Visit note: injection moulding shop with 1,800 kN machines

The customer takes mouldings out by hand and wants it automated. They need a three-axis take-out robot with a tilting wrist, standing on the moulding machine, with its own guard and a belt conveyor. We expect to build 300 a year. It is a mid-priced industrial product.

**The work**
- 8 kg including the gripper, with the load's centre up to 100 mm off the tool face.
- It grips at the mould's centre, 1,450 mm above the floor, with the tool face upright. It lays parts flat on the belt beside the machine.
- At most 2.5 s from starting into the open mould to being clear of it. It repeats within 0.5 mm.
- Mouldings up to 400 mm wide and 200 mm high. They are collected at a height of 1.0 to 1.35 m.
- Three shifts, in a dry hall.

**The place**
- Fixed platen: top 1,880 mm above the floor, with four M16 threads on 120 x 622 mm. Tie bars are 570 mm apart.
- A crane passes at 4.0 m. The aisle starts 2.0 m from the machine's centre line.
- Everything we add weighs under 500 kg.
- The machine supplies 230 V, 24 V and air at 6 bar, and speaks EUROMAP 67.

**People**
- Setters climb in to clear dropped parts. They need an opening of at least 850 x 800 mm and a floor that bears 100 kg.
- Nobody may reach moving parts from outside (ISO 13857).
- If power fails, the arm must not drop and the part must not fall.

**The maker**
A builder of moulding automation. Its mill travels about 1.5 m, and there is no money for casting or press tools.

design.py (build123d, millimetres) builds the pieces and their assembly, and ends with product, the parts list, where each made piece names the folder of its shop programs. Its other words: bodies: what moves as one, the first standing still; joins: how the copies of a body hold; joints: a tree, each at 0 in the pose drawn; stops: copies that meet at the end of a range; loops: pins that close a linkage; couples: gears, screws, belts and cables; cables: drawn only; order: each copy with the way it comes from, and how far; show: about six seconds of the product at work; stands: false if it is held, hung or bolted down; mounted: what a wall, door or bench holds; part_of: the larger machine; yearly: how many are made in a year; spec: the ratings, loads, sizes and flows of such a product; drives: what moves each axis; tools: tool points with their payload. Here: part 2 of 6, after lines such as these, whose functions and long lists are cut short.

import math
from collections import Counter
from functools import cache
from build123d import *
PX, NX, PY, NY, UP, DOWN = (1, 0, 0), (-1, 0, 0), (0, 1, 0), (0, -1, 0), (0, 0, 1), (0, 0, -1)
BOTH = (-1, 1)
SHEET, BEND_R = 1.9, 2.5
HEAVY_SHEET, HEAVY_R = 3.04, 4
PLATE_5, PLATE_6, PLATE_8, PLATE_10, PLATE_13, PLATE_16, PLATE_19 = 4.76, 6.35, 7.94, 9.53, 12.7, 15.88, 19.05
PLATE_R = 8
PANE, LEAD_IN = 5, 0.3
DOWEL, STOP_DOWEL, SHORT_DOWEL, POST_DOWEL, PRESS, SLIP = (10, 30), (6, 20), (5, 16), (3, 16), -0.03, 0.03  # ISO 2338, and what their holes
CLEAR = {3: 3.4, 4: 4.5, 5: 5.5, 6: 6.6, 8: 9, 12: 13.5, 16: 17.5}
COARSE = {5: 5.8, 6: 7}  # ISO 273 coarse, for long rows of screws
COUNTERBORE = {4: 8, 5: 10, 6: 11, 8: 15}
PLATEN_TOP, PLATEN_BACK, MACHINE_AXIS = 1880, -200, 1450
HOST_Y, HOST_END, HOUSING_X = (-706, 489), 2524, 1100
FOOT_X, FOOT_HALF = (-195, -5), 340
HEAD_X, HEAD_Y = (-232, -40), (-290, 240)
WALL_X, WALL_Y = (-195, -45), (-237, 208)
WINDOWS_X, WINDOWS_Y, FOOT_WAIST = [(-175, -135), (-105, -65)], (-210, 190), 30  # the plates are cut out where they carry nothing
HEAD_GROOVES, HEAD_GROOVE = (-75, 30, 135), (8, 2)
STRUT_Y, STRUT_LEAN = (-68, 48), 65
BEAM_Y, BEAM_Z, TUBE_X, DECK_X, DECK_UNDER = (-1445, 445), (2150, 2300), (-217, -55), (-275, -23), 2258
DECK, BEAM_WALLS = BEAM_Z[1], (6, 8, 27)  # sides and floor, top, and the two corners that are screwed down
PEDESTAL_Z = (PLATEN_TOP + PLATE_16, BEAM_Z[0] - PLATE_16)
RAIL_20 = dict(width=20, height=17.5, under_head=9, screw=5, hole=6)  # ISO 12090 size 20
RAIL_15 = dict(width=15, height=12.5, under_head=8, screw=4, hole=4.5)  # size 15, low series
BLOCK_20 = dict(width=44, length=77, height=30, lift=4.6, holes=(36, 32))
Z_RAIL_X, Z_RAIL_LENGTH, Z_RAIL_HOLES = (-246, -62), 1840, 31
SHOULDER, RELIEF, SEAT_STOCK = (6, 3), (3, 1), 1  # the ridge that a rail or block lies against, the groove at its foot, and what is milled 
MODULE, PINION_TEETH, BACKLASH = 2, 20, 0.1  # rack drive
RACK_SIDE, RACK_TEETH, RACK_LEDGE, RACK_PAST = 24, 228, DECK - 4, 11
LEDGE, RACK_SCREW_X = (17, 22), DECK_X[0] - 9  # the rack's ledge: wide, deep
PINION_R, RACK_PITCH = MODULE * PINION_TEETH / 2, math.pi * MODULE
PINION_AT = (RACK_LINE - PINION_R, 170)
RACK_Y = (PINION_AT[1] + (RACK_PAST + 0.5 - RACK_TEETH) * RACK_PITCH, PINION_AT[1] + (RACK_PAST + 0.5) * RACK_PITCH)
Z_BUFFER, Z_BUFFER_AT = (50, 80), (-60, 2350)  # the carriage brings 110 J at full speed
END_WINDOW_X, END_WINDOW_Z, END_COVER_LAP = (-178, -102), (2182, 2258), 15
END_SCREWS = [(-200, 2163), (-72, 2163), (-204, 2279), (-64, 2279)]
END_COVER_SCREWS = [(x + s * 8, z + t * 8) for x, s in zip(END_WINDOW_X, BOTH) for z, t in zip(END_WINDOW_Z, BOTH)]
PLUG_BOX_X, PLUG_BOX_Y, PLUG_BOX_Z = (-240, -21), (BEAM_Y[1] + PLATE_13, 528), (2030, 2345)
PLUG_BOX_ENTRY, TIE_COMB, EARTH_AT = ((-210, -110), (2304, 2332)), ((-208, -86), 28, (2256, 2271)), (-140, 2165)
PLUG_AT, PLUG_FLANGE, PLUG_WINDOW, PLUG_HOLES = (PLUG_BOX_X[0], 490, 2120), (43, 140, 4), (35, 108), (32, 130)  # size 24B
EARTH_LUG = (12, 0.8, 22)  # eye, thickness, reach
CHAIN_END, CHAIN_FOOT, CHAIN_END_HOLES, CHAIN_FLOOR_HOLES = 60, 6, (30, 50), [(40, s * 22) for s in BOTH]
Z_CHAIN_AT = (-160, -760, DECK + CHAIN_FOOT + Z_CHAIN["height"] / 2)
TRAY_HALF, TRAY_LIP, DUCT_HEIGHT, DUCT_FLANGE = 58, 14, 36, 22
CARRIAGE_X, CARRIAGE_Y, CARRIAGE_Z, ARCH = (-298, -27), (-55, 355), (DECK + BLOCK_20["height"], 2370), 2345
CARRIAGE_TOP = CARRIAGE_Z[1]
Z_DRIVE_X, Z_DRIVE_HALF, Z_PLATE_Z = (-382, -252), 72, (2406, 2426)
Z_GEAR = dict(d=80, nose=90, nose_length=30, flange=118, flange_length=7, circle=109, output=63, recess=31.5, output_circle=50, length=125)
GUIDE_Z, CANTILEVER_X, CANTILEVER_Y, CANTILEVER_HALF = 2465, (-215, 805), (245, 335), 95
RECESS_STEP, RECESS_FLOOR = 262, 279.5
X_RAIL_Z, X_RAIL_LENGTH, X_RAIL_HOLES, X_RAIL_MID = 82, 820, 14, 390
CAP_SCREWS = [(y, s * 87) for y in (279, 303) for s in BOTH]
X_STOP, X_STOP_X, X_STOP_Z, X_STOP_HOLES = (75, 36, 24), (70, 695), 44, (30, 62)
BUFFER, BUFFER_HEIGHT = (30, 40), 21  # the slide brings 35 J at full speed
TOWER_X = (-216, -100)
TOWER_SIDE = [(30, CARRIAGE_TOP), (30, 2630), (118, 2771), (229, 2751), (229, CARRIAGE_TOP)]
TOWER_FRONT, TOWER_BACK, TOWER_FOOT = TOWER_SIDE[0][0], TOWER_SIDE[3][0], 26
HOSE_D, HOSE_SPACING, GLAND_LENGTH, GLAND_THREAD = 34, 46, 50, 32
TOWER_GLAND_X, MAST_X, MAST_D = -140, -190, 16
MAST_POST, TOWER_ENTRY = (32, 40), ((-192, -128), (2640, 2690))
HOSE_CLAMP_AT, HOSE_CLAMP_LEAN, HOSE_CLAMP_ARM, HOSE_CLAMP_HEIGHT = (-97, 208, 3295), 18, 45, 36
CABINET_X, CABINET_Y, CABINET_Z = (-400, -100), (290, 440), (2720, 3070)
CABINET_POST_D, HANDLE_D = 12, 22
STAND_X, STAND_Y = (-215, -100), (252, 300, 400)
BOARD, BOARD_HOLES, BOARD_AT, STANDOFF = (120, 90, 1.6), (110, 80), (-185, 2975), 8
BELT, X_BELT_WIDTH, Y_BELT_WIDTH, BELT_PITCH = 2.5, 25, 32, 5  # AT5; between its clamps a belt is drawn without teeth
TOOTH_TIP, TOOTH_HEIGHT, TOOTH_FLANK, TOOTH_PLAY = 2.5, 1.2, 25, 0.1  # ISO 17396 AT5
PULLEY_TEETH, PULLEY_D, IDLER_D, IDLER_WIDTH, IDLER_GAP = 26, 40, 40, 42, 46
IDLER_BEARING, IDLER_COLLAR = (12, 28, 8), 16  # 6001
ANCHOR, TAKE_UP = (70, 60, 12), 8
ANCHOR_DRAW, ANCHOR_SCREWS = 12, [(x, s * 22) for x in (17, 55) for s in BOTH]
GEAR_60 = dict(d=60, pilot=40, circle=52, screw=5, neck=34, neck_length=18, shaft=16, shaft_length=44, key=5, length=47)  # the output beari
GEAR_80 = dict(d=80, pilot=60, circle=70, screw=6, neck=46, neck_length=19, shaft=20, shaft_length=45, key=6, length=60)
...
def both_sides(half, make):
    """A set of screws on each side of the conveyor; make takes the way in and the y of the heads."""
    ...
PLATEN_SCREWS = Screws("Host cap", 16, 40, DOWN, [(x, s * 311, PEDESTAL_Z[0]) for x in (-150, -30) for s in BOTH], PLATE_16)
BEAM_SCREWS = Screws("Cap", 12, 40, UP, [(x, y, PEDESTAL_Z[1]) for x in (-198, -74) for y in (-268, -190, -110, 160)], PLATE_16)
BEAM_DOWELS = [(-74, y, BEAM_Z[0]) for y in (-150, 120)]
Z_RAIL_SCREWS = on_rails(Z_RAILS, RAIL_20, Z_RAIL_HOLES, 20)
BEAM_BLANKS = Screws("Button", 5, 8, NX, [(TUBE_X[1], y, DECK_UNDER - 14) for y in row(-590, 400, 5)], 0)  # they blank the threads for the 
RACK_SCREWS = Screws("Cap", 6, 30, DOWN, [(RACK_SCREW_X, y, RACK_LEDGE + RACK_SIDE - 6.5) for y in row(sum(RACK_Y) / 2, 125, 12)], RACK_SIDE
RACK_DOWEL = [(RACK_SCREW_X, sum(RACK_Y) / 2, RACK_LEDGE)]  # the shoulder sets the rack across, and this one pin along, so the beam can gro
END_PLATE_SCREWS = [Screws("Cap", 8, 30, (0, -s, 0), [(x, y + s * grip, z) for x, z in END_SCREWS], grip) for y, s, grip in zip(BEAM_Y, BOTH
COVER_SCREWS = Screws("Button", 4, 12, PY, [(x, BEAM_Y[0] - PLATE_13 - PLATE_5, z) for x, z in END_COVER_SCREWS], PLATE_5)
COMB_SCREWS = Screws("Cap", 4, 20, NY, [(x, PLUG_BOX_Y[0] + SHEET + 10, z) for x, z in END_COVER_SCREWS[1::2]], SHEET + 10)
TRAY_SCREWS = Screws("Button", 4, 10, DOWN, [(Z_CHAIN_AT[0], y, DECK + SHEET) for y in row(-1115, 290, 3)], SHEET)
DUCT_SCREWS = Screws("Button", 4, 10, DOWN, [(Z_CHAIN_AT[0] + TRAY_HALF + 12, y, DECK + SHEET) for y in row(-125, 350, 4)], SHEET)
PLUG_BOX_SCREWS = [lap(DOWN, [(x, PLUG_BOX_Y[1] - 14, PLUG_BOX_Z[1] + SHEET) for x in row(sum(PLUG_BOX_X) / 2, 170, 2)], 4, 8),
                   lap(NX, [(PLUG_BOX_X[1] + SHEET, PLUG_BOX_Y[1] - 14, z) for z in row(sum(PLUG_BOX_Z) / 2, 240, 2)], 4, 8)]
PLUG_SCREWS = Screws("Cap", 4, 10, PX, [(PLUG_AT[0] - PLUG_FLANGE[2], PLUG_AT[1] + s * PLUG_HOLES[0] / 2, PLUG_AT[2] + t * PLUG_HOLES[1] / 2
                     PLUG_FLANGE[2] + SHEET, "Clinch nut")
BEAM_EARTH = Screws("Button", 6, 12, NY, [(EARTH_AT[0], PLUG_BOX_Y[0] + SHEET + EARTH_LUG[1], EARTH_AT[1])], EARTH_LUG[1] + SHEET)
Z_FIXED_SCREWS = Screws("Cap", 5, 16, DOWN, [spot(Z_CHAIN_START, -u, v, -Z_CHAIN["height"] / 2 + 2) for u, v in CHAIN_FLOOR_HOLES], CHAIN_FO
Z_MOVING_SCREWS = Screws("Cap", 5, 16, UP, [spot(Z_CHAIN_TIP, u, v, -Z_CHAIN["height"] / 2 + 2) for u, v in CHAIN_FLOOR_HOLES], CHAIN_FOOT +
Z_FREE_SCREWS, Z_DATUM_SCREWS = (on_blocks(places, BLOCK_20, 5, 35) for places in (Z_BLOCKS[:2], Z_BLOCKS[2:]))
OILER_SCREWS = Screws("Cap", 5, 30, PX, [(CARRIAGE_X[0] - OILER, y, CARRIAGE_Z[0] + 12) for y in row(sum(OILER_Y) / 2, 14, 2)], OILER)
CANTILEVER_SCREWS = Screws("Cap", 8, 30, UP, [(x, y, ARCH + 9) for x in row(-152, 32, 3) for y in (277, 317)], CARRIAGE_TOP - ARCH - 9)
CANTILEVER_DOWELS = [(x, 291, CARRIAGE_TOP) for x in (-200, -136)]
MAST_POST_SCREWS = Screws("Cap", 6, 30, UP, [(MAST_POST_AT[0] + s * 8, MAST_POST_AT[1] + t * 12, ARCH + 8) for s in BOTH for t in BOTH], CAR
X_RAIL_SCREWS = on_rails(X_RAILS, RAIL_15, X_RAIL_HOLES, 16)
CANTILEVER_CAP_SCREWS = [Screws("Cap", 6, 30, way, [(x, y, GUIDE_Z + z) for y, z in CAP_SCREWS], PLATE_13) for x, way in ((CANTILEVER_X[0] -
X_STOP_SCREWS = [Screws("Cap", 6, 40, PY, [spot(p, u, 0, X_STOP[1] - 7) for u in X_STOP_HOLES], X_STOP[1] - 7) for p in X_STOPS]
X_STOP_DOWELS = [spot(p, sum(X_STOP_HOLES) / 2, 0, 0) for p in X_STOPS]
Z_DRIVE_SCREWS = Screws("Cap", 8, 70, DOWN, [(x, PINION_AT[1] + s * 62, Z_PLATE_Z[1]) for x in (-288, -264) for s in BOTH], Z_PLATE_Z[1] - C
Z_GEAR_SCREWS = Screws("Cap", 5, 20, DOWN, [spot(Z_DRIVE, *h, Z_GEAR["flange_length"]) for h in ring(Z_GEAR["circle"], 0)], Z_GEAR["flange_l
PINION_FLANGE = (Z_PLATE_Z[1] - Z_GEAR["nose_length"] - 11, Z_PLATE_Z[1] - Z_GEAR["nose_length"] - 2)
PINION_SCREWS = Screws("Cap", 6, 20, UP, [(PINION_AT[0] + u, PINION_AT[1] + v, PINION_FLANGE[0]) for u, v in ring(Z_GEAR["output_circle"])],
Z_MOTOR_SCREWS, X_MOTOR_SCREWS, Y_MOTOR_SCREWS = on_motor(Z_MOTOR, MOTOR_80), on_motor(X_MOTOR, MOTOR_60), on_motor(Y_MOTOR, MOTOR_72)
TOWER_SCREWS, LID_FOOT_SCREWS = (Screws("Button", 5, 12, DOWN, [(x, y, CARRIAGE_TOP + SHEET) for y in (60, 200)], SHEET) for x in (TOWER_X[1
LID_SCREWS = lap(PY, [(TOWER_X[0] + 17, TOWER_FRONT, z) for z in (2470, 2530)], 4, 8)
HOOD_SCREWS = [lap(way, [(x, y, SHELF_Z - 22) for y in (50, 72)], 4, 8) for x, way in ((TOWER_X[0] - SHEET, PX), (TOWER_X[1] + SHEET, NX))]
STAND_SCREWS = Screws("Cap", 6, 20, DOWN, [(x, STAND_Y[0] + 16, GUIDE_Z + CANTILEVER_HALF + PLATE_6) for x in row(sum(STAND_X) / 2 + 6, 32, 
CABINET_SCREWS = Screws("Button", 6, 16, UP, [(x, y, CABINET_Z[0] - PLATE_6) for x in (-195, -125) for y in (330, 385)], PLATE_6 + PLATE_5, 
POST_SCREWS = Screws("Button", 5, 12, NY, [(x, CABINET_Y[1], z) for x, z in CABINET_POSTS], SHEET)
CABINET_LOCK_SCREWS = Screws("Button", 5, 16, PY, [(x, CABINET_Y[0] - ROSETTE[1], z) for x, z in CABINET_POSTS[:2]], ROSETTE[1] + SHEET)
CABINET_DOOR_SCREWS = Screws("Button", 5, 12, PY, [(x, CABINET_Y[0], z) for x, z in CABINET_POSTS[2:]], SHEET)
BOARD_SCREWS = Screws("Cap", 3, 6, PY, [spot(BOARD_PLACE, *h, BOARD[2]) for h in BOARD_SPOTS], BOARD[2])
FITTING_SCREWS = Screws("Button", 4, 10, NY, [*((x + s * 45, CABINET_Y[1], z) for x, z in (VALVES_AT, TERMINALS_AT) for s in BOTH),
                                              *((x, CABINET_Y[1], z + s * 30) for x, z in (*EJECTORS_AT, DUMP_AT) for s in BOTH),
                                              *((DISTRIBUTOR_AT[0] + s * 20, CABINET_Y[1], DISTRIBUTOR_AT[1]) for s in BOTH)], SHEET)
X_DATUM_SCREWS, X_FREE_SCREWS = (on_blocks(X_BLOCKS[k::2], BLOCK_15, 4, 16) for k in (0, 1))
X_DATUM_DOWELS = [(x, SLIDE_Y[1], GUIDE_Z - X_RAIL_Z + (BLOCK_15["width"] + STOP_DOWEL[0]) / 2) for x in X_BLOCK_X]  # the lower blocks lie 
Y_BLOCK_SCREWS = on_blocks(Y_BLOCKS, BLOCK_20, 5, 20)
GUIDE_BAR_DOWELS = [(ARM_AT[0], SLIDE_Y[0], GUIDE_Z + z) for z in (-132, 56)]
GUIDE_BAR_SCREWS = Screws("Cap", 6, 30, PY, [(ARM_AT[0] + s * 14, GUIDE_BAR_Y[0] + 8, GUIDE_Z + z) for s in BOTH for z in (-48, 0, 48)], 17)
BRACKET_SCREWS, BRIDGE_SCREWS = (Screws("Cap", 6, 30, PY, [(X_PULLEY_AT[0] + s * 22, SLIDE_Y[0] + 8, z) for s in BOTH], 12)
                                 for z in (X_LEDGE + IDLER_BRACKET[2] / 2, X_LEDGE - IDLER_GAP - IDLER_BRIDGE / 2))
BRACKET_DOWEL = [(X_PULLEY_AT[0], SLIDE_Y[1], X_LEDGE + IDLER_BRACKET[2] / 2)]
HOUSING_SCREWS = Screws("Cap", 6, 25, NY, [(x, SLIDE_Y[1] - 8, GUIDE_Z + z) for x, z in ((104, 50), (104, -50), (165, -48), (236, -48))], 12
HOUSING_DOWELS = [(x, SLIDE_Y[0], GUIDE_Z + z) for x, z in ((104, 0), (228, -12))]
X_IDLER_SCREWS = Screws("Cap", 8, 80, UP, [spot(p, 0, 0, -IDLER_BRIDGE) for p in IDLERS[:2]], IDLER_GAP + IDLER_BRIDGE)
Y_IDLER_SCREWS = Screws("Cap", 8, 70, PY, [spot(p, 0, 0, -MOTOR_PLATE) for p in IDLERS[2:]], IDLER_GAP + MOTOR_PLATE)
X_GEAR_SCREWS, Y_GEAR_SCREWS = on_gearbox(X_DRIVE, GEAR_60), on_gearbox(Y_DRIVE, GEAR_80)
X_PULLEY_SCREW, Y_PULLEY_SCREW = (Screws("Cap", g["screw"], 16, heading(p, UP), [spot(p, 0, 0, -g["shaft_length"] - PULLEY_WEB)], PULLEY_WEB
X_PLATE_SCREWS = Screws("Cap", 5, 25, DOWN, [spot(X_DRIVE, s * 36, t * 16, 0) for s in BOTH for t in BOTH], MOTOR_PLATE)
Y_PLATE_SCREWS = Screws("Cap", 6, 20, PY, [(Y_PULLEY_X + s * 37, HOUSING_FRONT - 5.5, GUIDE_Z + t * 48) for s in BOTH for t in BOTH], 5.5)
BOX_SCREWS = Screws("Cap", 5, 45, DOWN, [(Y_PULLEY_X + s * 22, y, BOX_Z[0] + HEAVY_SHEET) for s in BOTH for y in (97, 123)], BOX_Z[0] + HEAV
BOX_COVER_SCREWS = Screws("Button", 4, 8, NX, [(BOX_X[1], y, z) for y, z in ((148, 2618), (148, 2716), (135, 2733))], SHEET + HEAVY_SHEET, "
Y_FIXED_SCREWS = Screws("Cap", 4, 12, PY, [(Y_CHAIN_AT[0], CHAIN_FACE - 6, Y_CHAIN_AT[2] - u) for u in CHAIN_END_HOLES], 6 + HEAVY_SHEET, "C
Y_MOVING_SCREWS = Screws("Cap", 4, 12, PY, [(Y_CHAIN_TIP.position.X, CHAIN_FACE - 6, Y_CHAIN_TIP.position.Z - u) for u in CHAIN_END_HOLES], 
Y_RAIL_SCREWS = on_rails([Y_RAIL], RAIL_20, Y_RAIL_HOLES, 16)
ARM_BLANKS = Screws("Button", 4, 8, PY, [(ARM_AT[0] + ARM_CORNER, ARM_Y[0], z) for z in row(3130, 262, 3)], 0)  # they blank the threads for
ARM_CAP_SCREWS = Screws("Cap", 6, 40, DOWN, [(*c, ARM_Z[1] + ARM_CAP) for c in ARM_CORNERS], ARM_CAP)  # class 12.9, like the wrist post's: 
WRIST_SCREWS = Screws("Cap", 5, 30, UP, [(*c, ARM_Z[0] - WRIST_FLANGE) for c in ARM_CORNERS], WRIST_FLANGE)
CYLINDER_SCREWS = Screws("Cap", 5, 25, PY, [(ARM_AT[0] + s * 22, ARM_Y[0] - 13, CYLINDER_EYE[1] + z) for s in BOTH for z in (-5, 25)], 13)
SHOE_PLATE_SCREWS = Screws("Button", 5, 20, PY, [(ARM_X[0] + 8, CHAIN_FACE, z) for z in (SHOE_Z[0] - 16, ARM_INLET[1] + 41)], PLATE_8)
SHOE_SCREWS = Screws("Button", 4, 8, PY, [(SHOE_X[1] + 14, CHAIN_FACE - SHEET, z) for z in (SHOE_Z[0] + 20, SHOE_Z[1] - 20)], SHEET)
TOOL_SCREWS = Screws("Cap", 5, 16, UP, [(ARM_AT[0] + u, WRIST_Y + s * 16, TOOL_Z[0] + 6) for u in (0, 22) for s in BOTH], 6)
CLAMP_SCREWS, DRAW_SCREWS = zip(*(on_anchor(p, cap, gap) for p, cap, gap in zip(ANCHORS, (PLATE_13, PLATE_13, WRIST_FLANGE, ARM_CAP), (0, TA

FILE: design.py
FLOOR_TO_HOST = to_host(PY, [(x, GUARD_Y[1] - SHEET, FLOOR_SCREW_Z) for x in row(1000, 600, 4)])
SIDE_TO_HOST = to_host(PY, [(GUARD_X[0] + 28, GUARD_Y[1] - SHEET, z) for z in row(1500, 420, 3)])
END_TO_HOST = to_host(PY, [(GUARD_X[1] - 28, GUARD_Y[1] - SHEET, z) for z in (1560, 1900)])
SIDE_SCREWS = lap(PX, [(GUARD_X[0], y, FLOOR_SCREW_Z) for y in row(-1070, 280, 3)])
FRONT_SCREWS = lap(PY, [(x, FRONT, FLOOR_SCREW_Z) for x in (-120, 1100)])
END_SCREWS_LOW = lap(NX, [(GUARD_X[1], y, FLOOR_SCREW_Z) for y in (-1250, -800)])
TUNNEL_SCREWS = lap(PY, [(GUARD_X[1] - 30, FRONT, z) for z in (1020, 1491, 1967)])
ANGLE_SCREWS = [lap(NX, [(GUARD_X[1], y, p.Z) for p in TUNNEL_SCREWS.seats[k:]]) for k, y in enumerate((FRONT + 19, GUARD_Y[1] - 90))]
ROOF_SCREWS = lap(DOWN, [(GUARD_X[1] - 30, y, ROOF) for y in (-1100, -790)])
OUTLET_SCREWS = lap(NX, [(GUARD_X[1] + SHEET, y, OUTLET_Z[1] + 24) for y in (-1319, -889)])
HOOD_EAR_SCREWS = lap(NX, [(GUARD_X[1] + SHEET, y + s * 17, z) for y, s in zip(OUTLET_Y, BOTH) for z in (1249, 1444)], 5)
HEADER_SCREWS = lap(DOWN, [(x, FRONT + 28, ROOF + SHEET) for x in (GUARD_X[0] + 28, 1050, 1250)])
RIM_SCREWS = lap(PY, [(x, FRONT, 2077) for x in row(650, 432, 4)])
RIM_BRACKET_SCREWS = Screws("Button", 6, 10, DOWN, [(x, y, z + RIM_MOUNT[1] + PLATE_5) for x, y, z in RIM_MOUNTS], PLATE_5)
RIM_MOUNT_SCREWS = Screws("Button", 6, 10, UP, [(x, y, z - SHEET - ROSETTE[1]) for x, y, z in RIM_MOUNTS], SHEET + ROSETTE[1])
FILLER_SCREWS = lap(PX, [(GUARD_X[0] - SHEET, y, ROOF - 28) for y in row(-1070, 280, 3)])
FILLERS_TO_HOST = [to_host(PX, [(GUARD_X[0] - SHEET, y, z - 28) for y, z in spots]) for spots in (((-560, ROOF), (-300, PLATEN_TOP)), ((280, PLATEN_TOP), (500, PLATEN_TOP), (500, ROOF)))]
STRIP_X = RIM_X[1] - 25
NEAR_STRIP_SCREWS = lap(DOWN, [(STRIP_X, y, ROOF + SHEET) for y in (-1300, -800)])
FAR_STRIP_SCREWS = to_host(DOWN, [(STRIP_X, y, ROOF + SHEET) for y in row(-110, 500, 3)])
BACK_STRIP_SCREWS = to_host(DOWN, [(x, BACK_STRIP_Y - 25, ROOF + SHEET) for x in row(480, 560, 3)])
GUSSET_SCREWS = [to_host(DOWN, [(x, y, ROOF + SHEET) for x in (1140, 1260)]) for y in (PANEL_JOINT + 25, HOST_Y[1] - 29)]
FRONT_PANEL_SCREWS = to_pane(PY, [(x, RIM_FRONT, RIM_SCREW_Z) for x in row(505, 511, 4)])
LEFT_RIM_SCREWS, RIGHT_RIM_SCREWS = (to_pane(way, [(x, y, RIM_SCREW_Z) for y in (-1684, -1472)]) for x, way in zip(RIM_X, (PX, NX)))
NEAR_PANEL_SCREWS = to_pane(NX, [(RIM_X[1], y, STRIP_SCREW_Z) for y in row(-1060, 320, 3)])
FAR_PANEL_SCREWS = to_pane(NX, [(RIM_X[1], y, STRIP_SCREW_Z) for y in row(-83, 304, 4)])
BACK_PANEL_SCREWS = to_pane(NY, [(x, BACK_STRIP_Y, STRIP_SCREW_Z) for x in row(520, 430, 4)])
GUSSET_PANEL_SCREW = to_pane(PX, [(RIM_INSIDE[1] - PANE - SHEET, PANEL_JOINT + 25, 2160)])
CLIP_SCREWS = [to_pane(heading(p, way), [spot(p, *at)], 5) for p in CORNER_CLIPS for way, at in ((NY, (28, SHEET, 0)), (NX, (SHEET, 28, 0)))]
JOINT_CLIP_SCREWS = to_pane(NX, [(RIM_X[1], PANEL_JOINT + s * 22, CLIP_Z) for s in BOTH], 5)
LEFT_WALL_SCREWS = Screws("Cap", 6, 16, PX, [(TUBE_X[0] - HEAVY_SHEET, y, BEAM_Z[0] + 21) for y in (-1300, -950, -600, -320, 20, 380)], HEAVY_SHEET)
LEFT_PANEL_SCREWS = Screws("Button", 6, 16, PX, [(LEFT_WALL_X, y, LEFT_WALL_TOP - 24) for y in row(-430, 400, 5)], 2 * HEAVY_SHEET + PANE, "Clinch nut")
CORNER_POST_SCREWS = Screws("Button", 6, 12, PX, [(LEFT_WALL_X - SHEET, LEFT_WALL_Y[0] + 24, z) for z in (2260, 2320)], SHEET + HEAVY_SHEET, "Clinch nut")
LEG_SCREWS = Screws("Cap", 12, 40, DOWN, [(*at, GUARD_Z[0] + SHEET + PLATE_10) for at in LEGS], SHEET + PLATE_10)
SLEEVE_SCREWS = [Screws("Button", 8, 60, way, [Vector(*at, z) - Vector(way) * SLEEVE / 2 for at in LEGS], SLEEVE, "Nut") for way, z in zip((PY, NX), LEG_BOLT_Z)]
HOLDER_HOLES, SUPPORT_HOLES = [(0, s * 16) for s in BOTH], [(s * 11, -24) for s in BOTH]
HOLDER_SCREWS = [Screws("Button", 6, 16, NY, [(x + u, FRONT + SHEET, DOOR_RAIL_AT[1] + v) for u, v in holes], SHEET) for x, holes in zip(HOLDER_X, (HOLDER_HOLES, SUPPORT_HOLES, HOLDER_HOLES))]
DOOR_SHOE_SCREWS = Screws("Button", 6, 20, NY, [(sum(DOOR_SHOE_X) / 2 + s * 13, FRONT + SHEET, 1018) for s in BOTH], SHEET)
INTERLOCK_SCREWS = Screws("Button", 5, 12, PY, [(LOCK_X, FRONT, z) for z in row(LOCK_Z, LOCK_HOLES, 2)], SHEET)
FLOOR_EARTH = Screws("Button", 6, 10, DOWN, [(FLOOR_ENTRY[0] + 20, FLOOR_ENTRY[1] - 260, GUARD_Z[0] + SHEET + EARTH_LUG[1])], EARTH_LUG[1] + SHEET, "Clinch nut")
BOX_WALL_SCREWS = Screws("Button", 4, 10, PX, [(GUARD_X[1] - SHEET, y, z + s * 22) for y, z in (JUNCTION_AT, START_BOX_AT) for s in BOTH], SHEET)

ROSETTE_FACE, DOOR_GRIP = DOOR_FACE - ROSETTE[1], ROSETTE[1] + SHEET + PANE
SLIDER_SCREWS = Screws("Button", 6, 25, PY, [(x, ROSETTE_FACE, DOOR_SCREW_Z[1]) for x in DOOR_SCREW_X[::2]], DOOR_GRIP)
PANE_SCREWS = Screws("Button", 6, 20, PY, [(DOOR_SCREW_X[1], ROSETTE_FACE, DOOR_SCREW_Z[1]), (DOOR_SCREW_X[2], ROSETTE_FACE, sum(DOOR_SCREW_Z) / 2)], DOOR_GRIP, "Lock nut")
CHANNEL_SCREWS = Screws("Button", 6, 16, PY, [(x, ROSETTE_FACE, DOOR_SCREW_Z[0]) for x in DOOR_SCREW_X], DOOR_GRIP + SHEET, "Clinch nut")
CUP_SCREWS = Screws("Button", 6, 16, PY, [(DOOR_SCREW_X[0], ROSETTE_FACE, z + s * 34) for z, s in zip(GRIP_Z, BOTH)], DOOR_GRIP + SHEET, "Clinch nut")
LOCK_PLATE_SCREWS = Screws("Button", 6, 12, PX, [(DOOR_X[0], DOOR_FACE + 28, z) for z in row(LOCK_Z, ARMATURE_HOLES / 2, 3)], SHEET + HEAVY_SHEET, "Clinch nut")
ARMATURE_SCREWS = Screws("Button", 5, 12, NX, [(LOCK_PLATE_X + HEAVY_SHEET, ARMATURE_Y, z) for z in row(LOCK_Z, ARMATURE_HOLES, 2)], HEAVY_SHEET)
HANDLE_AT = (sum(GRIP_X) / 2, PANE_BACK + 16)
HANDLE_SCREWS = [Screws("Button", 6, 16, (0, 0, -s), [(*HANDLE_AT, z + s * SHEET)], SHEET) for z, s in zip(GRIP_Z, BOTH)]

BED_SCREWS = [Screws("Button", 5, 8, (0, s, 0), [(x, CONVEYOR_Y + s * (CONVEYOR_HALF - SIDE_RAIL[0] - SHEET), ROLLER_Z) for x in row(sum(SIDE_RAIL_X) / 2, 620, 4)], SHEET) for s in BOTH]
CHEEK_SCREWS = both_sides(CONVEYOR_HALF + PLATE_8, lambda way, y: Screws("Button", 6, 16, way, [(x - s * u, y, ROLLER_Z + v) for x, s in zip(ROLLER_X, BOTH) for u, v in CHEEK_HOLES], PLATE_8))
AXLE_SCREWS = both_sides(CONVEYOR_HALF + PLATE_8 + ROSETTE[1], lambda way, y: Screws("Button", 6, 16, way, [(x, y, ROLLER_Z) for x in ROLLER_X[:2 if way == PY else 1]], ROSETTE[1] + 0.5))
JACK_SCREWS = [Screws("Button", 5, 20, heading(p, DOWN), [spot(p, 0, v, JACK_SIDE) for v in RAIL_ROWS], JACK_SIDE) for p in JACKS]
STAND_HOLES = [s * 32 for s in BOTH]
RAIL_STAND_SCREWS = both_sides(CONVEYOR_HALF + HEAVY_SHEET, lambda way, y: Screws("Button", 6, 12, way, [(x + u, y, ROLLER_Z + RAIL_ROWS[0]) for x in STANDS_X for u in STAND_HOLES], HEAVY_SHEET))
PAN_SCREWS = both_sides(CONVEYOR_HALF + HEAVY_SHEET, lambda way, y: Screws("Button", 5, 8, way, [(x, y, PAN_Z[0] + 16) for x in STANDS_X], HEAVY_SHEET + SHEET, "Clinch nut"))
STAND_FLOOR_SCREWS = Screws("Button", 6, 12, UP, [(x, CONVEYOR_Y + s * 180, GUARD_Z[0]) for x in STANDS_X for s in BOTH], SHEET + HEAVY_SHEET, "Clinch nut")
ROSETTES = [frame(p + s.way * ROSETTE[1], -s.way) for s in (CABINET_LOCK_SCREWS, SLIDER_SCREWS, PANE_SCREWS, CHANNEL_SCREWS, CUP_SCREWS, *AXLE_SCREWS, RIM_MOUNT_SCREWS) for p in s.seats]


# ================================================================ pedestal and beam
def make_pedestal_foot():
    (near, toe, far_toe, far), edge, (start, end) = corners(FOOT_X, around(0, FOOT_HALF), 12), FOOT_X[1], WINDOWS_Y
    waist = [(edge, start - FOOT_WAIST, 20), (edge - FOOT_WAIST, start, 20), (edge - FOOT_WAIST, end, 20), (edge, end + FOOT_WAIST, 20)]
    with BuildPart() as part, about(PEDESTAL):
        prism("z", [near, toe, *waist, far_toe, far], (PLATEN_TOP, PEDESTAL_Z[0]), voids=[corners(x, WINDOWS_Y, 15) for x in WINDOWS_X])
        PLATEN_SCREWS.clear()
    return part.part


def make_pedestal_head():
    with BuildPart() as part, about(PEDESTAL):
        prism("z", corners(HEAD_X, HEAD_Y, 8), (PEDESTAL_Z[1], BEAM_Z[0]), voids=[corners(WINDOWS_X[0], WINDOWS_Y, 15)])
        for y in HEAD_GROOVES:
            block(HEAD_X, around(y, HEAD_GROOVE[0] / 2), (BEAM_Z[0] - HEAD_GROOVE[1], BEAM_Z[0]), CUT)
        BEAM_SCREWS.clear()
        ream(BEAM_DOWELS, DOWN, DOWEL[0] + SLIP, PLATE_16)
    return part.part


def make_pedestal_wall():
    with BuildPart() as part, about(PEDESTAL):
        block(WALL_X, (0, PLATE_10), PEDESTAL_Z)
    return part.part


def make_pedestal_web():
    with BuildPart() as part, about(PEDESTAL):
        block(around(sum(WALL_X) / 2, PLATE_5 / 2), (WALL_Y[0] + PLATE_10, WALL_Y[1]), PEDESTAL_Z)
    return part.part


def make_pedestal_strut():
    low, high = PEDESTAL_Z
    with BuildPart() as part, about(PEDESTAL):
        prism("x", [(STRUT_Y[0] + STRUT_LEAN, low), (STRUT_Y[1] + STRUT_LEAN, low), (STRUT_Y[1], high), (STRUT_Y[0], high)], (0, PLATE_10))
    return part.part


def make_beam():
    """Foot, rail seats, shoulders and the rack's ledge are machined; it is longer than the mill's travel, so they are ground"""
    (left, right), (low, top), (wall, deck, foot), edge, (wide, high) = TUBE_X, BEAM_Z, BEAM_WALLS, DECK_X[0], SHOULDER
    outer, inner = Z_RAIL_X[0] + RAIL_20["width"] / 2, Z_RAIL_X[1] - RAIL_20["width"] / 2

    def relief(x, level, way):
        return [(x + way * RELIEF[0], level), (x + way * RELIEF[0], level - RELIEF[1]), (x, level - RELIEF[1])][::way]

    ridges = [*relief(inner, top, 1), (inner, top + high), (inner - wide, top + high), (inner - wide, top), (outer + wide, top), (outer + wide, top + high), (outer, top + high), *relief(outer, top, -1)]
    section = [(left, low, 3), (right, low, 3), (right, DECK_UNDER, 3), (DECK_X[1], DECK_UNDER, 2), (DECK_X[1], top, 2), *ridges, (edge, top), *relief(edge, RACK_LEDGE, -1),
               (edge - LEDGE[0], RACK_LEDGE), (edge - LEDGE[0], RACK_LEDGE - LEDGE[1]), (edge, RACK_LEDGE - LEDGE[1]), (edge, DECK_UNDER), (left, DECK_UNDER, 3)]
    core = [(left + 34, low + wall), (right - 34, low + wall), (right - 34, low + foot), (right - wall, low + foot), (right - wall, top - 32), (right - 23, top - 32), (right - 23, top - deck),
            (left + 26, top - deck), (left + 26, top - 32), (left + wall, top - 32), (left + wall, low + foot), (left + 34, low + foot)]  # chambers
    chambers = [[(*p, 4) for p in core], corners((right + 5, DECK_X[1] - wall), (DECK_UNDER + wall, top - deck), 4), corners((edge + 8, left), (DECK_UNDER + wall, top - 19), 4)]
    with BuildPart() as part, about(BEAM):
        prism("y", section, BEAM_Y, voids=chambers)
        for screws in (Z_RAIL_SCREWS, *END_PLATE_SCREWS, LEFT_WALL_SCREWS):
            screws.tap()
        for screws, thick in ((BEAM_SCREWS, foot), (RACK_SCREWS, LEDGE[1]), (TRAY_SCREWS, deck), (DUCT_SCREWS, deck), (Z_FIXED_SCREWS, deck), (BEAM_BLANKS, wall)):
            screws.tap(through=thick)
        ream(BEAM_DOWELS, UP, DOWEL[0] + PRESS, foot)
        ream(RACK_DOWEL, DOWN, STOP_DOWEL[0] + PRESS, LEDGE[1])
    return part.part


def make_end_plate():
    left, right = TUBE_X
    ears = [(left, 2146, 4), (right, 2146, 4), (right, 2176, 20), (-26, 2239, 20), (-26, 2306, 40), (-38, 2358, 20), (-58, 2372, 6), (-87, 2372, 4), (-87, DECK - 2, 4),
            (left + 1, DECK - 2, 3), (left + 1, 2380, 10), (-260, 2432, 6), (-273, 2432, 4), (-273, DECK_UNDER - 3, 4), (left, DECK_UNDER - 3, 8)]
    with BuildPart() as part, about((BEAM[0], 0, DECK)):
        prism("y", ears, (0, PLATE_13), voids=[corners(END_WINDOW_X, END_WINDOW_Z, 8)])
        drill([(x, 0, z) for x, z in END_SCREWS], PY, CLEAR[8], PLATE_13)
        drill([(x, 0, DECK - 24) for x in (-260, -42)], PY, CLEAR[6], PLATE_13)
        drill([(x, 0, z) for x, z in END_COVER_SCREWS], PY, 4, PLATE_13)
        drill([(Z_BUFFER_AT[0], 0, Z_BUFFER_AT[1])], PY, 8, PLATE_13)
        drill([(EARTH_AT[0], 0, EARTH_AT[1])], PY, 6, PLATE_13)
    return part.part


END_COVER = [(a - END_COVER_LAP, b + END_COVER_LAP) for a, b in (END_WINDOW_X, END_WINDOW_Z)]


def make_end_cover():
    """The lid of the plug box, which slides on from the side."""
    (left, right), (low, top) = PLUG_BOX_X, PLUG_BOX_Z
    with BuildPart() as part, about(BEAM):
        tray("y", PLUG_BOX_Y[1] + SHEET, -1, corners((left, right + SHEET), (low - SHEET, top + SHEET)), dict.fromkeys(range(3), 26))
        for screws in PLUG_BOX_SCREWS:
            screws.clear()
    return part.part

def make_rim_bracket():
    """It covers the beam's near end, and the free end of the guard's rim hangs from its foot by two rubber mounts."""
    face, floor = BEAM_Y[0] - PLATE_13, RIM_Z[0] + SHEET + RIM_MOUNT[1]
    with BuildPart() as part, about(BEAM):
        prism("x", bent([(RIM_FRONT + 30, floor), (face, floor), (face, END_COVER[1][1])], PLATE_5, PLATE_R), END_COVER[0])
        COVER_SCREWS.clear()
        RIM_BRACKET_SCREWS.clear()
    return part.part


def make_rack():
    tip, flank = DECK_X[0] - RACK_SIDE, math.tan(math.radians(20))
    gap = RACK_PITCH / 4 + BACKLASH / 2
    mouth, floor = gap + MODULE * flank, gap - 1.25 * MODULE * flank
    space = [(0, -mouth), (2.25 * MODULE, -floor), (2.25 * MODULE, floor), (0, mouth)]
    teeth = [(tip + u, y + v) for y in row(sum(RACK_Y) / 2, RACK_PITCH, RACK_TEETH) for u, v in space]
    with BuildPart() as part, about(BEAM):
        prism("z", [(DECK_X[0], RACK_Y[0]), (tip, RACK_Y[0]), *teeth, (tip, RACK_Y[1]), (DECK_X[0], RACK_Y[1])], (RACK_LEDGE, RACK_LEDGE + RACK_SIDE))
        RACK_SCREWS.clear(sunk=6.5, d=COARSE[6])
        ream(RACK_DOWEL, UP, STOP_DOWEL[0] + 0.01, RACK_SIDE)
    return part.part


def make_chain_tray():
    left, right = around(Z_CHAIN_AT[0], TRAY_HALF)
    with BuildPart() as part, about(BEAM):
        prism("y", bent([(left, DECK + TRAY_LIP), (left, DECK), (right, DECK), (right, DECK + TRAY_LIP)]), (BEAM_Y[0] + 2, Z_CHAIN_AT[1] - 25))
        TRAY_SCREWS.clear()
    return part.part


def make_cable_duct():
    (left, right), top = around(Z_CHAIN_AT[0], TRAY_HALF - 2), DECK + DUCT_HEIGHT
    with BuildPart() as part, about(BEAM):
        prism("y", bent([(left + SHEET, DECK), (left + SHEET, top - SHEET), (right - SHEET, top - SHEET), (right - SHEET, DECK), (right + DUCT_FLANGE, DECK)]), (Z_CHAIN_AT[1] + CHAIN_END + 2, BEAM_Y[1] - 2))
        DUCT_SCREWS.clear()
    return part.part


def make_plug_box():
    """The end plate's four screws hold it, and its upper window opens into the cable duct."""
    face, depth = PLUG_BOX_Y[0], PLUG_BOX_Y[1] - PLUG_BOX_Y[0]
    with BuildPart() as part, about(BEAM):
        tray("y", face, 1, corners(PLUG_BOX_X, PLUG_BOX_Z), {**dict.fromkeys(range(3), depth - 3), 3: depth})
        prism("x", corners(around(PLUG_AT[1], PLUG_WINDOW[0] / 2), around(PLUG_AT[2], PLUG_WINDOW[1] / 2), 3), (PLUG_AT[0], PLUG_AT[0] + SHEET), CUT)
        prism("y", corners(*PLUG_BOX_ENTRY, ENTRY_R), (face, face + SHEET), CUT)
        for screws in (END_PLATE_SCREWS[1], COMB_SCREWS, BEAM_EARTH):
            screws.clear()
        for screws in (PLUG_SCREWS, *PLUG_BOX_SCREWS):
            screws.clinch()
    return part.part


# ================================================================ carriage
DATUM_EDGE = Z_RAIL_X[1] - BLOCK_20["width"] / 2


def make_carriage():
    """Its top, its block seats and the edge that the two inner blocks lie against are milled."""
    (left, right), (low, top), (arch_left, arch_right), (wide, high) = CARRIAGE_X, CARRIAGE_Z, around(Z_CHAIN_AT[0], TRAY_HALF), SHOULDER
    section = [(left, low), (arch_left - 5, low), (arch_left, ARCH, 3), (arch_right, ARCH, 3), (arch_right + 5, low), (DATUM_EDGE - wide, low), (DATUM_EDGE - wide, low - high),
               (DATUM_EDGE, low - high), (DATUM_EDGE, low), (right, low), (right, low + 10, 4), (right - 12, top), (left, top)]
    with BuildPart() as part, about(CARRIAGE):
        prism("y", section, CARRIAGE_Y)
        Z_FREE_SCREWS.clear(sunk=10)
        Z_DATUM_SCREWS.clear(sunk=10)
        CANTILEVER_SCREWS.clear(sunk=9)
        MAST_POST_SCREWS.clear(sunk=8)
        for screws in (Z_DRIVE_SCREWS, TOWER_SCREWS, LID_FOOT_SCREWS, OILER_SCREWS):
            screws.tap()
        ream(CANTILEVER_DOWELS, DOWN, DOWEL[0] + PRESS, top - ARCH)
    return part.part


def make_z_drive_foot():
    x, y = PINION_AT
    (near, far), back, throat = around(y, Z_DRIVE_HALF), Z_DRIVE_X[1], Z_GEAR["nose"] / 2 + 3
    with BuildPart() as part, about(CARRIAGE):
        prism("z", [(x - 35, near, 6), (back, near, 6), (back, far, 6), (x - 35, far, 6), (x - 35, y + throat, 3), (x + throat, y + throat, throat),
                    (x + throat, y - throat, throat), (x - 35, y - throat, 3)], (CARRIAGE_TOP, Z_PLATE_Z[0]))
        Z_DRIVE_SCREWS.clear()
    return part.part


def make_z_drive_plate():
    """Its screw holes let it shift by half a millimetre, which sets the backlash."""
    with BuildPart() as part, about(CARRIAGE):
        prism("z", corners(Z_DRIVE_X, around(PINION_AT[1], Z_DRIVE_HALF), 8), Z_PLATE_Z)
        ream([Z_DRIVE.position], DOWN, Z_GEAR["nose"], Z_PLATE_Z[1] - Z_PLATE_Z[0])
        Z_DRIVE_SCREWS.clear()
        Z_GEAR_SCREWS.tap(through=Z_PLATE_Z[1] - Z_PLATE_Z[0])
    return part.part


PINION_Z = (RACK_LEDGE + 1, RACK_LEDGE + RACK_SIDE + 3)
PINION_SHANK, SPIGOT_RELIEF = 30, (1.1, 0.3)  # the run-out for the grinding wheel: wide, deep


def pinion_profile():
    """(radius, z) of the blank, about the gearbox's flange face. The spigot, ground to h6, and the bolt circle are ISO 9409-1-50-4-M6."""
    (low, high), (under, face) = ([z - PINION_FLANGE[1] for z in span] for span in (PINION_Z, PINION_FLANGE))
    tip, shank, flange, spigot = PINION_R + MODULE, PINION_SHANK / 2, Z_GEAR["output"] / 2, Z_GEAR["recess"] / 2 - 0.005
    wide, deep = SPIGOT_RELIEF
    return [(0, low), (tip - 0.5, low), (tip, low + 0.5), (tip, high), (shank, high + 8), (shank, under - 3), (shank + 3, under), (flange, under), (flange, face),
            (spigot - deep, face), (spigot - deep, face + wide), (spigot, face + wide), (spigot, face + 3.5), (spigot - 0.5, face + 4), (0, face + 4)]


def make_pinion_shaft():
    base, root_r, tip = PINION_R * math.cos(math.radians(20)), PINION_R - 1.25 * MODULE, PINION_R + MODULE + 0.2

    def half_gap(r):
        pressure = math.acos(min(base / r, 1))
        return (RACK_PITCH / 4 + BACKLASH / 2) / PINION_R + math.tan(pressure) - pressure - math.tan(math.radians(20)) + math.radians(20)

    flank = [(r * math.cos(half_gap(r)), r * math.sin(half_gap(r))) for r in (base + (tip - base) * (k / 6) ** 1.5 for k in range(7))]
    foot = (root_r * math.cos(half_gap(base)), root_r * math.sin(half_gap(base)))
    with BuildPart() as part:
        turned(pinion_profile())
        with BuildSketch(Plane.XY.offset(PINION_Z[0] - PINION_FLANGE[1])):
            with BuildSketch(mode=Mode.PRIVATE) as gap:
                with BuildLine():
                    Spline(flank)
                    Line(foot, flank[0])
                    mirror(about=Plane.XZ)
                    Line(foot, (foot[0], -foot[1]))
                    Polyline(flank[-1], (tip + 1, 0), (flank[-1][0], -flank[-1][1]))
                make_face()
            with PolarLocations(0, PINION_TEETH, 180 / PINION_TEETH):
                add(gap.sketch)
        extrude(amount=PINION_Z[1] - PINION_Z[0] + 9, mode=CUT)
        drill([(*h, 0) for h in ring(Z_GEAR["output_circle"])], DOWN, CLEAR[6], PINION_SCREWS.grip)
    return part.part


def make_cantilever():
    """Its foot, both rail seats and their shoulders are milled."""
    (front, back), half, ridge, edge = CANTILEVER_Y, CANTILEVER_HALF, CANTILEVER_Y[0] - SHOULDER[1], X_RAIL_Z - RAIL_15["width"] / 2
    upper = [(back, half, 4), (front, half, 1), (front, edge, 0), (ridge, edge, 0), (ridge, edge - SHOULDER[0], 1), (RECESS_STEP, 57, 2), (RECESS_STEP, 34, 2), (RECESS_FLOOR, 34, 2)]
    chamber = [(back - 5, half - 16, 4), (front + 18, half - 16, 2), (RECESS_STEP + 9, 62, 4), (RECESS_STEP + 9, 40, 1), (RECESS_FLOOR + 6, 40, 4)]
    section, void = ([(y, GUIDE_Z + s * z, r) for s, side in ((1, points), (-1, points[::-1])) for y, z, r in side] for points in (upper, chamber))
    with BuildPart() as part, about(SLIDE):
        prism("x", section, CANTILEVER_X, voids=[void])
        for screws in (X_RAIL_SCREWS, *CANTILEVER_CAP_SCREWS):
            screws.tap()
        for screws, thick in ((CANTILEVER_SCREWS, 17), (STAND_SCREWS, 16), *((s, 9) for s in X_STOP_SCREWS)):
            screws.tap(through=thick)
        ream(CANTILEVER_DOWELS, UP, DOWEL[0] + SLIP, 16)
        ream(X_STOP_DOWELS, PY, STOP_DOWEL[0] + SLIP, 9)
    return part.part


def make_cantilever_cap():
    (front, back), half = CANTILEVER_Y, CANTILEVER_HALF
    with BuildPart() as part, about((0, SLIDE[1], 0)):
        prism("x", [(front - 13, -half, 3), (back, -half, 4), (back + 6, -40, 20), (back + 6, 40, 20), (back, half, 4), (front - 13, half, 3)], (0, PLATE_13))
        drill([(0, y, z) for y, z in CAP_SCREWS], PX, CLEAR[6], PLATE_13)
        drill([(0, RECESS_FLOOR - ANCHOR[2] / 2, s * ANCHOR_DRAW) for s in BOTH], PX, CLEAR[6], PLATE_13)
    return part.part


def make_x_stop():
    """A dowel takes the buffer's blow."""
    length, depth, height = X_STOP
    with BuildPart() as part:
        block((0, length), around(0, height / 2), (0, depth))
        drill([(u, 0, depth) for u in X_STOP_HOLES], DOWN, CLEAR[6], depth)
        drill([(u, 0, depth) for u in X_STOP_HOLES], DOWN, COUNTERBORE[6], 7)
        ream([(sum(X_STOP_HOLES) / 2, 0, 0)], UP, STOP_DOWEL[0] + PRESS, STOP_DOWEL[1] / 2 + 2)
        tap([(0, 0, BUFFER_HEIGHT)], PX, 8, 15)
    return part.part


def make_tower():
    width = TOWER_X[1] - TOWER_X[0] - SHEET
    with BuildPart() as part, about(CARRIAGE):
        tray("x", TOWER_X[1], -1, TOWER_SIDE, {0: width, 1: width, 2: width, 3: width, 4: -TOWER_FOOT - SHEET})
        prism("y", corners(around(Z_CHAIN_AT[0] + 1, 45), around(Z_CHAIN_TIP.position.Z - 2, 20), 6), around(TOWER_FRONT, 3), CUT)
        prism("y", corners(*TOWER_ENTRY, ENTRY_R), around(TOWER_BACK, 3), CUT)  # way to the cabinet
        for place, d in (*((g, GLAND_THREAD + 0.5) for g in GLANDS[:2]), (MAST_FOOT, MAST_D + 0.5)):
            drill([place.position], heading(place, DOWN), d, SHEET)
        TOWER_SCREWS.clear()
        LID_SCREWS.clear()
        HOOD_SCREWS[1].clinch()
    return part.part


def make_tower_lid():
    side = [(TOWER_FRONT + SHEET, CARRIAGE_TOP), (TOWER_FRONT + SHEET, TOWER_SIDE[1][1]), *TOWER_SIDE[2:]]
    with BuildPart() as part, about(CARRIAGE):
        tray("x", TOWER_X[0], 1, side, {0: (30, 60, 80), 4: -TOWER_FOOT - SHEET})
        drill([(TOWER_X[0], *LID_ENTRY)], PX, GROMMET, SHEET)  # way to the traverse motor
        LID_FOOT_SCREWS.clear()
        LID_SCREWS.clinch()
        HOOD_SCREWS[0].clinch()
    return part.part


def make_chain_hood():
    (left, right), low, ear = TOWER_X, SHELF_Z - 42, TOWER_FRONT - 1
    with BuildPart() as part, about(CARRIAGE):
        prism("y", bent([(left, low), (left, SHELF_Z), (right, SHELF_Z), (right, low)], r=BEND_R), (Z_CHAIN_TIP.position.Y + 18, ear))
        for x in (left - SHEET, right):
            prism("x", [(ear, low), (ear + 56, low, 5), (ear + 56, SHELF_Z - 8, 5), (ear, SHELF_Z - 8)], (x, x + SHEET))
        for screws in HOOD_SCREWS:
            screws.clear()
        Z_MOVING_SCREWS.clinch()
    return part.part


def make_mast_post():
    """It stands inside the tower, and the mast is screwed into it through the roof."""
    (x, y), (wide, deep), axis = MAST_POST_AT, MAST_POST, heading(MAST_FOOT, UP)
    seat = spot(MAST_FOOT, 0, 0, -SHEET)
    near, far = ((edge, seat.Z - (edge - seat.Y) * axis.Y / axis.Z) for edge in around(y, deep / 2))
    with BuildPart() as part, about(CARRIAGE):
        prism("x", [(near[0], CARRIAGE_TOP), (far[0], CARRIAGE_TOP), far, near], around(x, wide / 2))
        MAST_POST_SCREWS.tap()
        tap([seat], -axis, MAST_D, 24)
    return part.part


def make_mast():
    points = [p - MAST_PATH[0] for p in MAST_PATH]
    with BuildPart() as part:
        with BuildLine() as path:
            FilletPolyline(points, radius=MAST_BEND_R)
        with BuildSketch(Plane(points[0], z_dir=points[1])):
            Circle(MAST_D / 2)
        sweep(path=path.line)
    return part.part


def make_hose_clamp():
    half, wing, nose = HOSE_CLAMP_HEIGHT / 2, HOSE_SPACING / 2 + 24, -HOSE_CLAMP_ARM - 16
    with BuildPart() as part:
        prism("z", [(24, -wing, 14), (24, wing, 14), (-24, wing, 14), (-24, 20, 8), (nose, 20, 5), (nose, -20, 5), (-24, -20, 8), (-24, -wing, 14)], (-half, half))
        drill([(0, s * HOSE_SPACING / 2, half) for s in BOTH], DOWN, HOSE_D + 1, 2 * half)
        drill([(-HOSE_CLAMP_ARM, 0, half)], DOWN, MAST_D + 0.5, 2 * half)
        drill([(-HOSE_CLAMP_ARM, -20, 0)], PY, 6, 20)
    return part.part


def make_cabinet_stand():
    toe, web, heel = STAND_Y
    with BuildPart() as part, about(CARRIAGE):
        prism("x", bent([(toe, GUIDE_Z + CANTILEVER_HALF), (web, GUIDE_Z + CANTILEVER_HALF), (web, CABINET_Z[0] - PLATE_6), (heel, CABINET_Z[0] - PLATE_6)], PLATE_6, PLATE_R), STAND_X)
        STAND_SCREWS.clear()
        CABINET_SCREWS.clear()
    return part.part


def make_cabinet():
    depth = CABINET_Y[1] - CABINET_Y[0] - SHEET
    with BuildPart() as part, about(CARRIAGE):
        tray("y", CABINET_Y[1], -1, corners(CABINET_X, CABINET_Z), dict.fromkeys((1, 2, 3), depth))
        POST_SCREWS.clear()
        FITTING_SCREWS.clear()
        drill([spot(BOARD_PLACE, *h, -STANDOFF) for h in BOARD_SPOTS], NY, 4.2, SHEET)
    return part.part


def make_cabinet_floor():
    (left, right), (near, far) = ((a + SHEET, b - SHEET) for a, b in (CABINET_X, CABINET_Y))
    with BuildPart() as part, about(CARRIAGE):
        prism("z", [(left, near), (right, near), (right, far, BEND_R), (left, far, BEND_R)], (CABINET_Z[0], CABINET_Z[0] + PLATE_5), voids=[corners(*CABINET_ENTRY, ENTRY_R)])
        CABINET_SCREWS.clinch()
    return part.part


def make_cabinet_door():
    with BuildPart() as part, about(CARRIAGE):
        prism("y", corners(CABINET_X, CABINET_Z, 4), (CABINET_Y[0], CABINET_Y[0] + SHEET))
        CABINET_LOCK_SCREWS.clear()
        CABINET_DOOR_SCREWS.clear()
    return part.part


def make_cabinet_post():
    length = CABINET_Y[1] - CABINET_Y[0] - 2 * SHEET
    with BuildPart() as part:
        rods([(0, 0, 0)], UP, CABINET_POST_D, length)
        tap([(0, 0, 0)], UP, 5, 14)
        tap([(0, 0, length)], DOWN, 5, 14)
    return part.part


def make_io_board():
    with BuildPart() as part:
        prism("z", corners(around(0, BOARD[0] / 2), around(0, BOARD[1] / 2)), (0, BOARD[2]))
        drill([(*h, 0) for h in BOARD_SPOTS], UP, 3.2, BOARD[2])
    return part.part


# ================================================================ belt drives and slide
def tooth_side(at, tip, level):
    """An AT5 tooth that points down at level, from its one root to the other."""
    root = tip / 2 + TOOTH_HEIGHT * math.tan(math.radians(TOOTH_FLANK))
    return [(at - root, level + TOOTH_HEIGHT), (at - tip / 2, level), (at + tip / 2, level), (at + root, level + TOOTH_HEIGHT)]


ANCHOR_TEETH = row(ANCHOR[0] / 2, BELT_PITCH, ANCHOR[0] // BELT_PITCH)


def make_belt_anchor():
    """Fourteen teeth of the belt lie in its grooves at their full depth."""
    length, width, floor = ANCHOR
    top, grooves = floor + TOOTH_HEIGHT, [p for x in ANCHOR_TEETH for p in tooth_side(x, TOOTH_TIP + TOOTH_PLAY, floor)]
    with BuildPart() as part:
        prism("y", [(length, 0), (0, 0), (0, top), *grooves, (length, top)], around(0, width / 2))
        drill([(*h, 0) for h in ANCHOR_SCREWS], UP, 5, top)
        tap([(0, s * ANCHOR_DRAW, floor / 2) for s in BOTH], PX, 6, 28)
    return part.part


def make_clamp_plate():
    with BuildPart() as part:
        prism("z", corners((0, ANCHOR[0]), around(0, ANCHOR[1] / 2), 3), (0, PLATE_6))
        drill([(*h, 0) for h in ANCHOR_SCREWS], UP, CLEAR[5], PLATE_6)
    return part.part


def idler_roller_profile():
    (_, seat, width), r = IDLER_BEARING, IDLER_D / 2
    end = [(seat / 2 - 2, width), (seat / 2 - 0.01, width), (seat / 2 - 0.01, 0.5), (seat / 2 + 0.5, 0), (r - 0.5, 0), (r, 0.5)]
    return end + [(x, IDLER_WIDTH - z) for x, z in end[::-1]]


def make_idler_roller():
    with BuildPart() as part:
        turned(idler_roller_profile())
    return part.part


def idler_axle_profile():
    """It ends short, so that the screw clamps both inner rings, the spacer and the collar."""
    bore, seat, collar, end = 4.2, IDLER_BEARING[0] / 2 - 0.005, (IDLER_GAP - IDLER_WIDTH) / 2, IDLER_GAP - 0.3
    return [(bore, 0), (IDLER_COLLAR / 2, 0), (IDLER_COLLAR / 2, collar), (seat, collar), (seat, end - 0.4), (seat - 0.4, end), (bore, end)]


def make_idler_axle():
    with BuildPart() as part:
        turned(idler_axle_profile())
    return part.part


def tube_profile(outside, bore, length):
    return [(bore / 2, 0), (outside / 2, 0), (outside / 2, length), (bore / 2, length)]


def idler_collar_profile():
    return tube_profile(IDLER_COLLAR, IDLER_BEARING[0] + 0.1, (IDLER_GAP - IDLER_WIDTH) / 2)


def make_idler_collar():
    with BuildPart() as part:
        turned(idler_collar_profile())
    return part.part


def idler_spacer_profile():
    return tube_profile(IDLER_COLLAR, IDLER_BEARING[0] + 0.1, IDLER_WIDTH - 2 * IDLER_BEARING[2])


def make_idler_spacer():
    with BuildPart() as part:
        turned(idler_spacer_profile())
    return part.part


def make_slide_plate():
    (left, right), half = SLIDE_X, SLIDE_HALF
    shape = [(left, half, 8), (left, -145, 8), (108, -145, 12), (165, -half, 20), (right, -half, 14), (right, -62, 14), (right - 11, -48, 12), (right - 11, 48, 12), (right, 62, 14), (right, half, 14)]
    with BuildPart() as part, about(SLIDE):
        prism("y", [(x, GUIDE_Z + z, r) for x, z, r in shape], SLIDE_Y, voids=[corners(around(X_PULLEY_AT[0], 29), around(GUIDE_Z, 21), 8)])
        for screws in (X_DATUM_SCREWS, X_FREE_SCREWS):
            screws.clear(sunk=9)
        for screws in (BRACKET_SCREWS, BRIDGE_SCREWS, HOUSING_SCREWS):
            screws.clear(sunk=8)
        GUIDE_BAR_SCREWS.tap(through=SLIDE_Y[1] - SLIDE_Y[0])
        ream(HOUSING_DOWELS + GUIDE_BAR_DOWELS, PY, DOWEL[0] + SLIP, SLIDE_Y[1] - SLIDE_Y[0])
        ream(BRACKET_DOWEL, NY, DOWEL[0] + SLIP, SLIDE_Y[1] - SLIDE_Y[0])
        ream(X_DATUM_DOWELS, NY, STOP_DOWEL[0] + PRESS, STOP_DOWEL[1] / 2 + 2)
        drill([(ARM_SWITCH_AT[0], SLIDE_Y[0], ARM_SWITCH_AT[1])], PY, 12.5, SLIDE_Y[1] - SLIDE_Y[0])
    return part.part


def make_guide_bar():
    """Both blocks lie against its lip, and two dowels square it on the slide."""
    (left, right), span, (front, back) = around(ARM_AT[0], GUIDE_BAR_HALF[0]), around(GUIDE_Z, GUIDE_BAR_HALF[1]), GUIDE_BAR_Y
    with BuildPart() as part, about(SLIDE):
        prism("y", corners((left, right), span, 2), (front - SHOULDER[1], back))
        block((ARM_AT[0] - BLOCK_20["width"] / 2, right), (front - SHOULDER[1], front), span, CUT)
        Y_BLOCK_SCREWS.clear(sunk=10)
        GUIDE_BAR_SCREWS.clear(sunk=8)
        ream(GUIDE_BAR_DOWELS, NY, DOWEL[0] + PRESS, DOWEL[1] / 2 + 2)
    return part.part


def make_drive_housing():
    """The front pocket holds the Y pulley, the rear one the X pulley and its motor plate."""
    (left, right), (low, top), x = HOUSING_SPAN, around(GUIDE_Z, HOUSING_HALF), X_PULLEY_AT[0]
    throat, (under, over), nose = Y_IDLER_X + IDLER_D / 2 + 5, around(GUIDE_Z, POCKET_HALF), Y_PULLEY_X + POCKET_HALF
    with BuildPart() as part, about(SLIDE):
        prism("y", [(left, low), (right, low, HOUSING_R), (right, top, HOUSING_R), (left, top)], (HOUSING_FRONT, SLIDE_Y[0]))
        prism("y", [(left, low), (throat, low), (throat, under), (nose, under, POCKET_HALF), (nose, over, POCKET_HALF), (throat, over), (throat, top), (left, top)], (HOUSING_FRONT, HOUSING_FLOOR), CUT)
        prism("y", [(x - 52, top), (x - 52, X_LEDGE, 8.5), (x - POCKET_HALF, X_LEDGE), (x - POCKET_HALF, under, 8.5), (x + POCKET_HALF, under, 8.5), (x + POCKET_HALF, X_LEDGE),
                    (x + 52, X_LEDGE, 8.5), (x + 52, top)], (X_POCKET_FLOOR, SLIDE_Y[0]), CUT)
        for screws in (HOUSING_SCREWS, Y_IDLER_SCREWS, X_PLATE_SCREWS, Y_PLATE_SCREWS, BOX_SCREWS):
            screws.tap()
        for place, depth in zip(ABSORBER_SEATS, (41, 36)):
            drill([place.position], heading(place, DOWN), ABSORBER["d"], depth)
            drill([place.position], heading(place, DOWN), ABSORBER["d"] - ABSORBER["pitch"], depth + 3 * ABSORBER["pitch"])
        ream(HOUSING_DOWELS, NY, DOWEL[0] + PRESS, 18)
    return part.part


def gearbox_seat(place, size):
    ream([place.position], heading(place, DOWN), size["pilot"], 3.5)
    drill([place.position], heading(place, DOWN), size["neck"] + 2, MOTOR_PLATE)


def make_y_motor_plate():
    with BuildPart() as part, about(SLIDE):
        prism("y", corners((Y_BELT_X + BELT + 5, HOUSING_SPAN[1]), around(GUIDE_Z, HOUSING_HALF), HOUSING_R), (HOUSING_FRONT - MOTOR_PLATE, HOUSING_FRONT))
        gearbox_seat(Y_DRIVE, GEAR_80)
        Y_GEAR_SCREWS.clear(sunk=6.5)
        Y_PLATE_SCREWS.clear(sunk=6.5)
        Y_IDLER_SCREWS.clear()
    return part.part


def make_x_motor_plate():
    with BuildPart() as part, about(SLIDE):
        prism("z", corners(around(X_PULLEY_AT[0], 43), around(X_PULLEY_AT[1], 30), 4), (X_LEDGE, X_LEDGE + MOTOR_PLATE))
        gearbox_seat(X_DRIVE, GEAR_60)
        X_GEAR_SCREWS.clear(sunk=5.5)
        X_PLATE_SCREWS.clear()
    return part.part


def make_idler_bracket():
    half, depth, height = IDLER_BRACKET
    with BuildPart() as part, about(SLIDE):
        block(around(X_PULLEY_AT[0], half), (SLIDE_Y[1], SLIDE_Y[1] + depth), (X_LEDGE, X_LEDGE + height))
        BRACKET_SCREWS.tap()
        X_IDLER_SCREWS.tap(through=height)
        ream(BRACKET_DOWEL, PY, DOWEL[0] + PRESS, DOWEL[1] / 2 + 2)
    return part.part

def make_idler_bridge():
    """It holds the lower ends of both X idlers."""
    (half, depth, _), top = IDLER_BRACKET, X_LEDGE - IDLER_GAP
    with BuildPart() as part, about(SLIDE):
        block(around(X_PULLEY_AT[0], half), (SLIDE_Y[1], SLIDE_Y[1] + depth), (top - IDLER_BRIDGE, top))
        BRIDGE_SCREWS.tap()
        X_IDLER_SCREWS.clear()
    return part.part


def box_spacer_profile():
    return tube_profile(BOX_SPACER, CLEAR[5], BOX_Z[0] - GUIDE_Z - HOUSING_HALF)


def make_box_spacer():
    with BuildPart() as part:
        turned(box_spacer_profile())
    return part.part
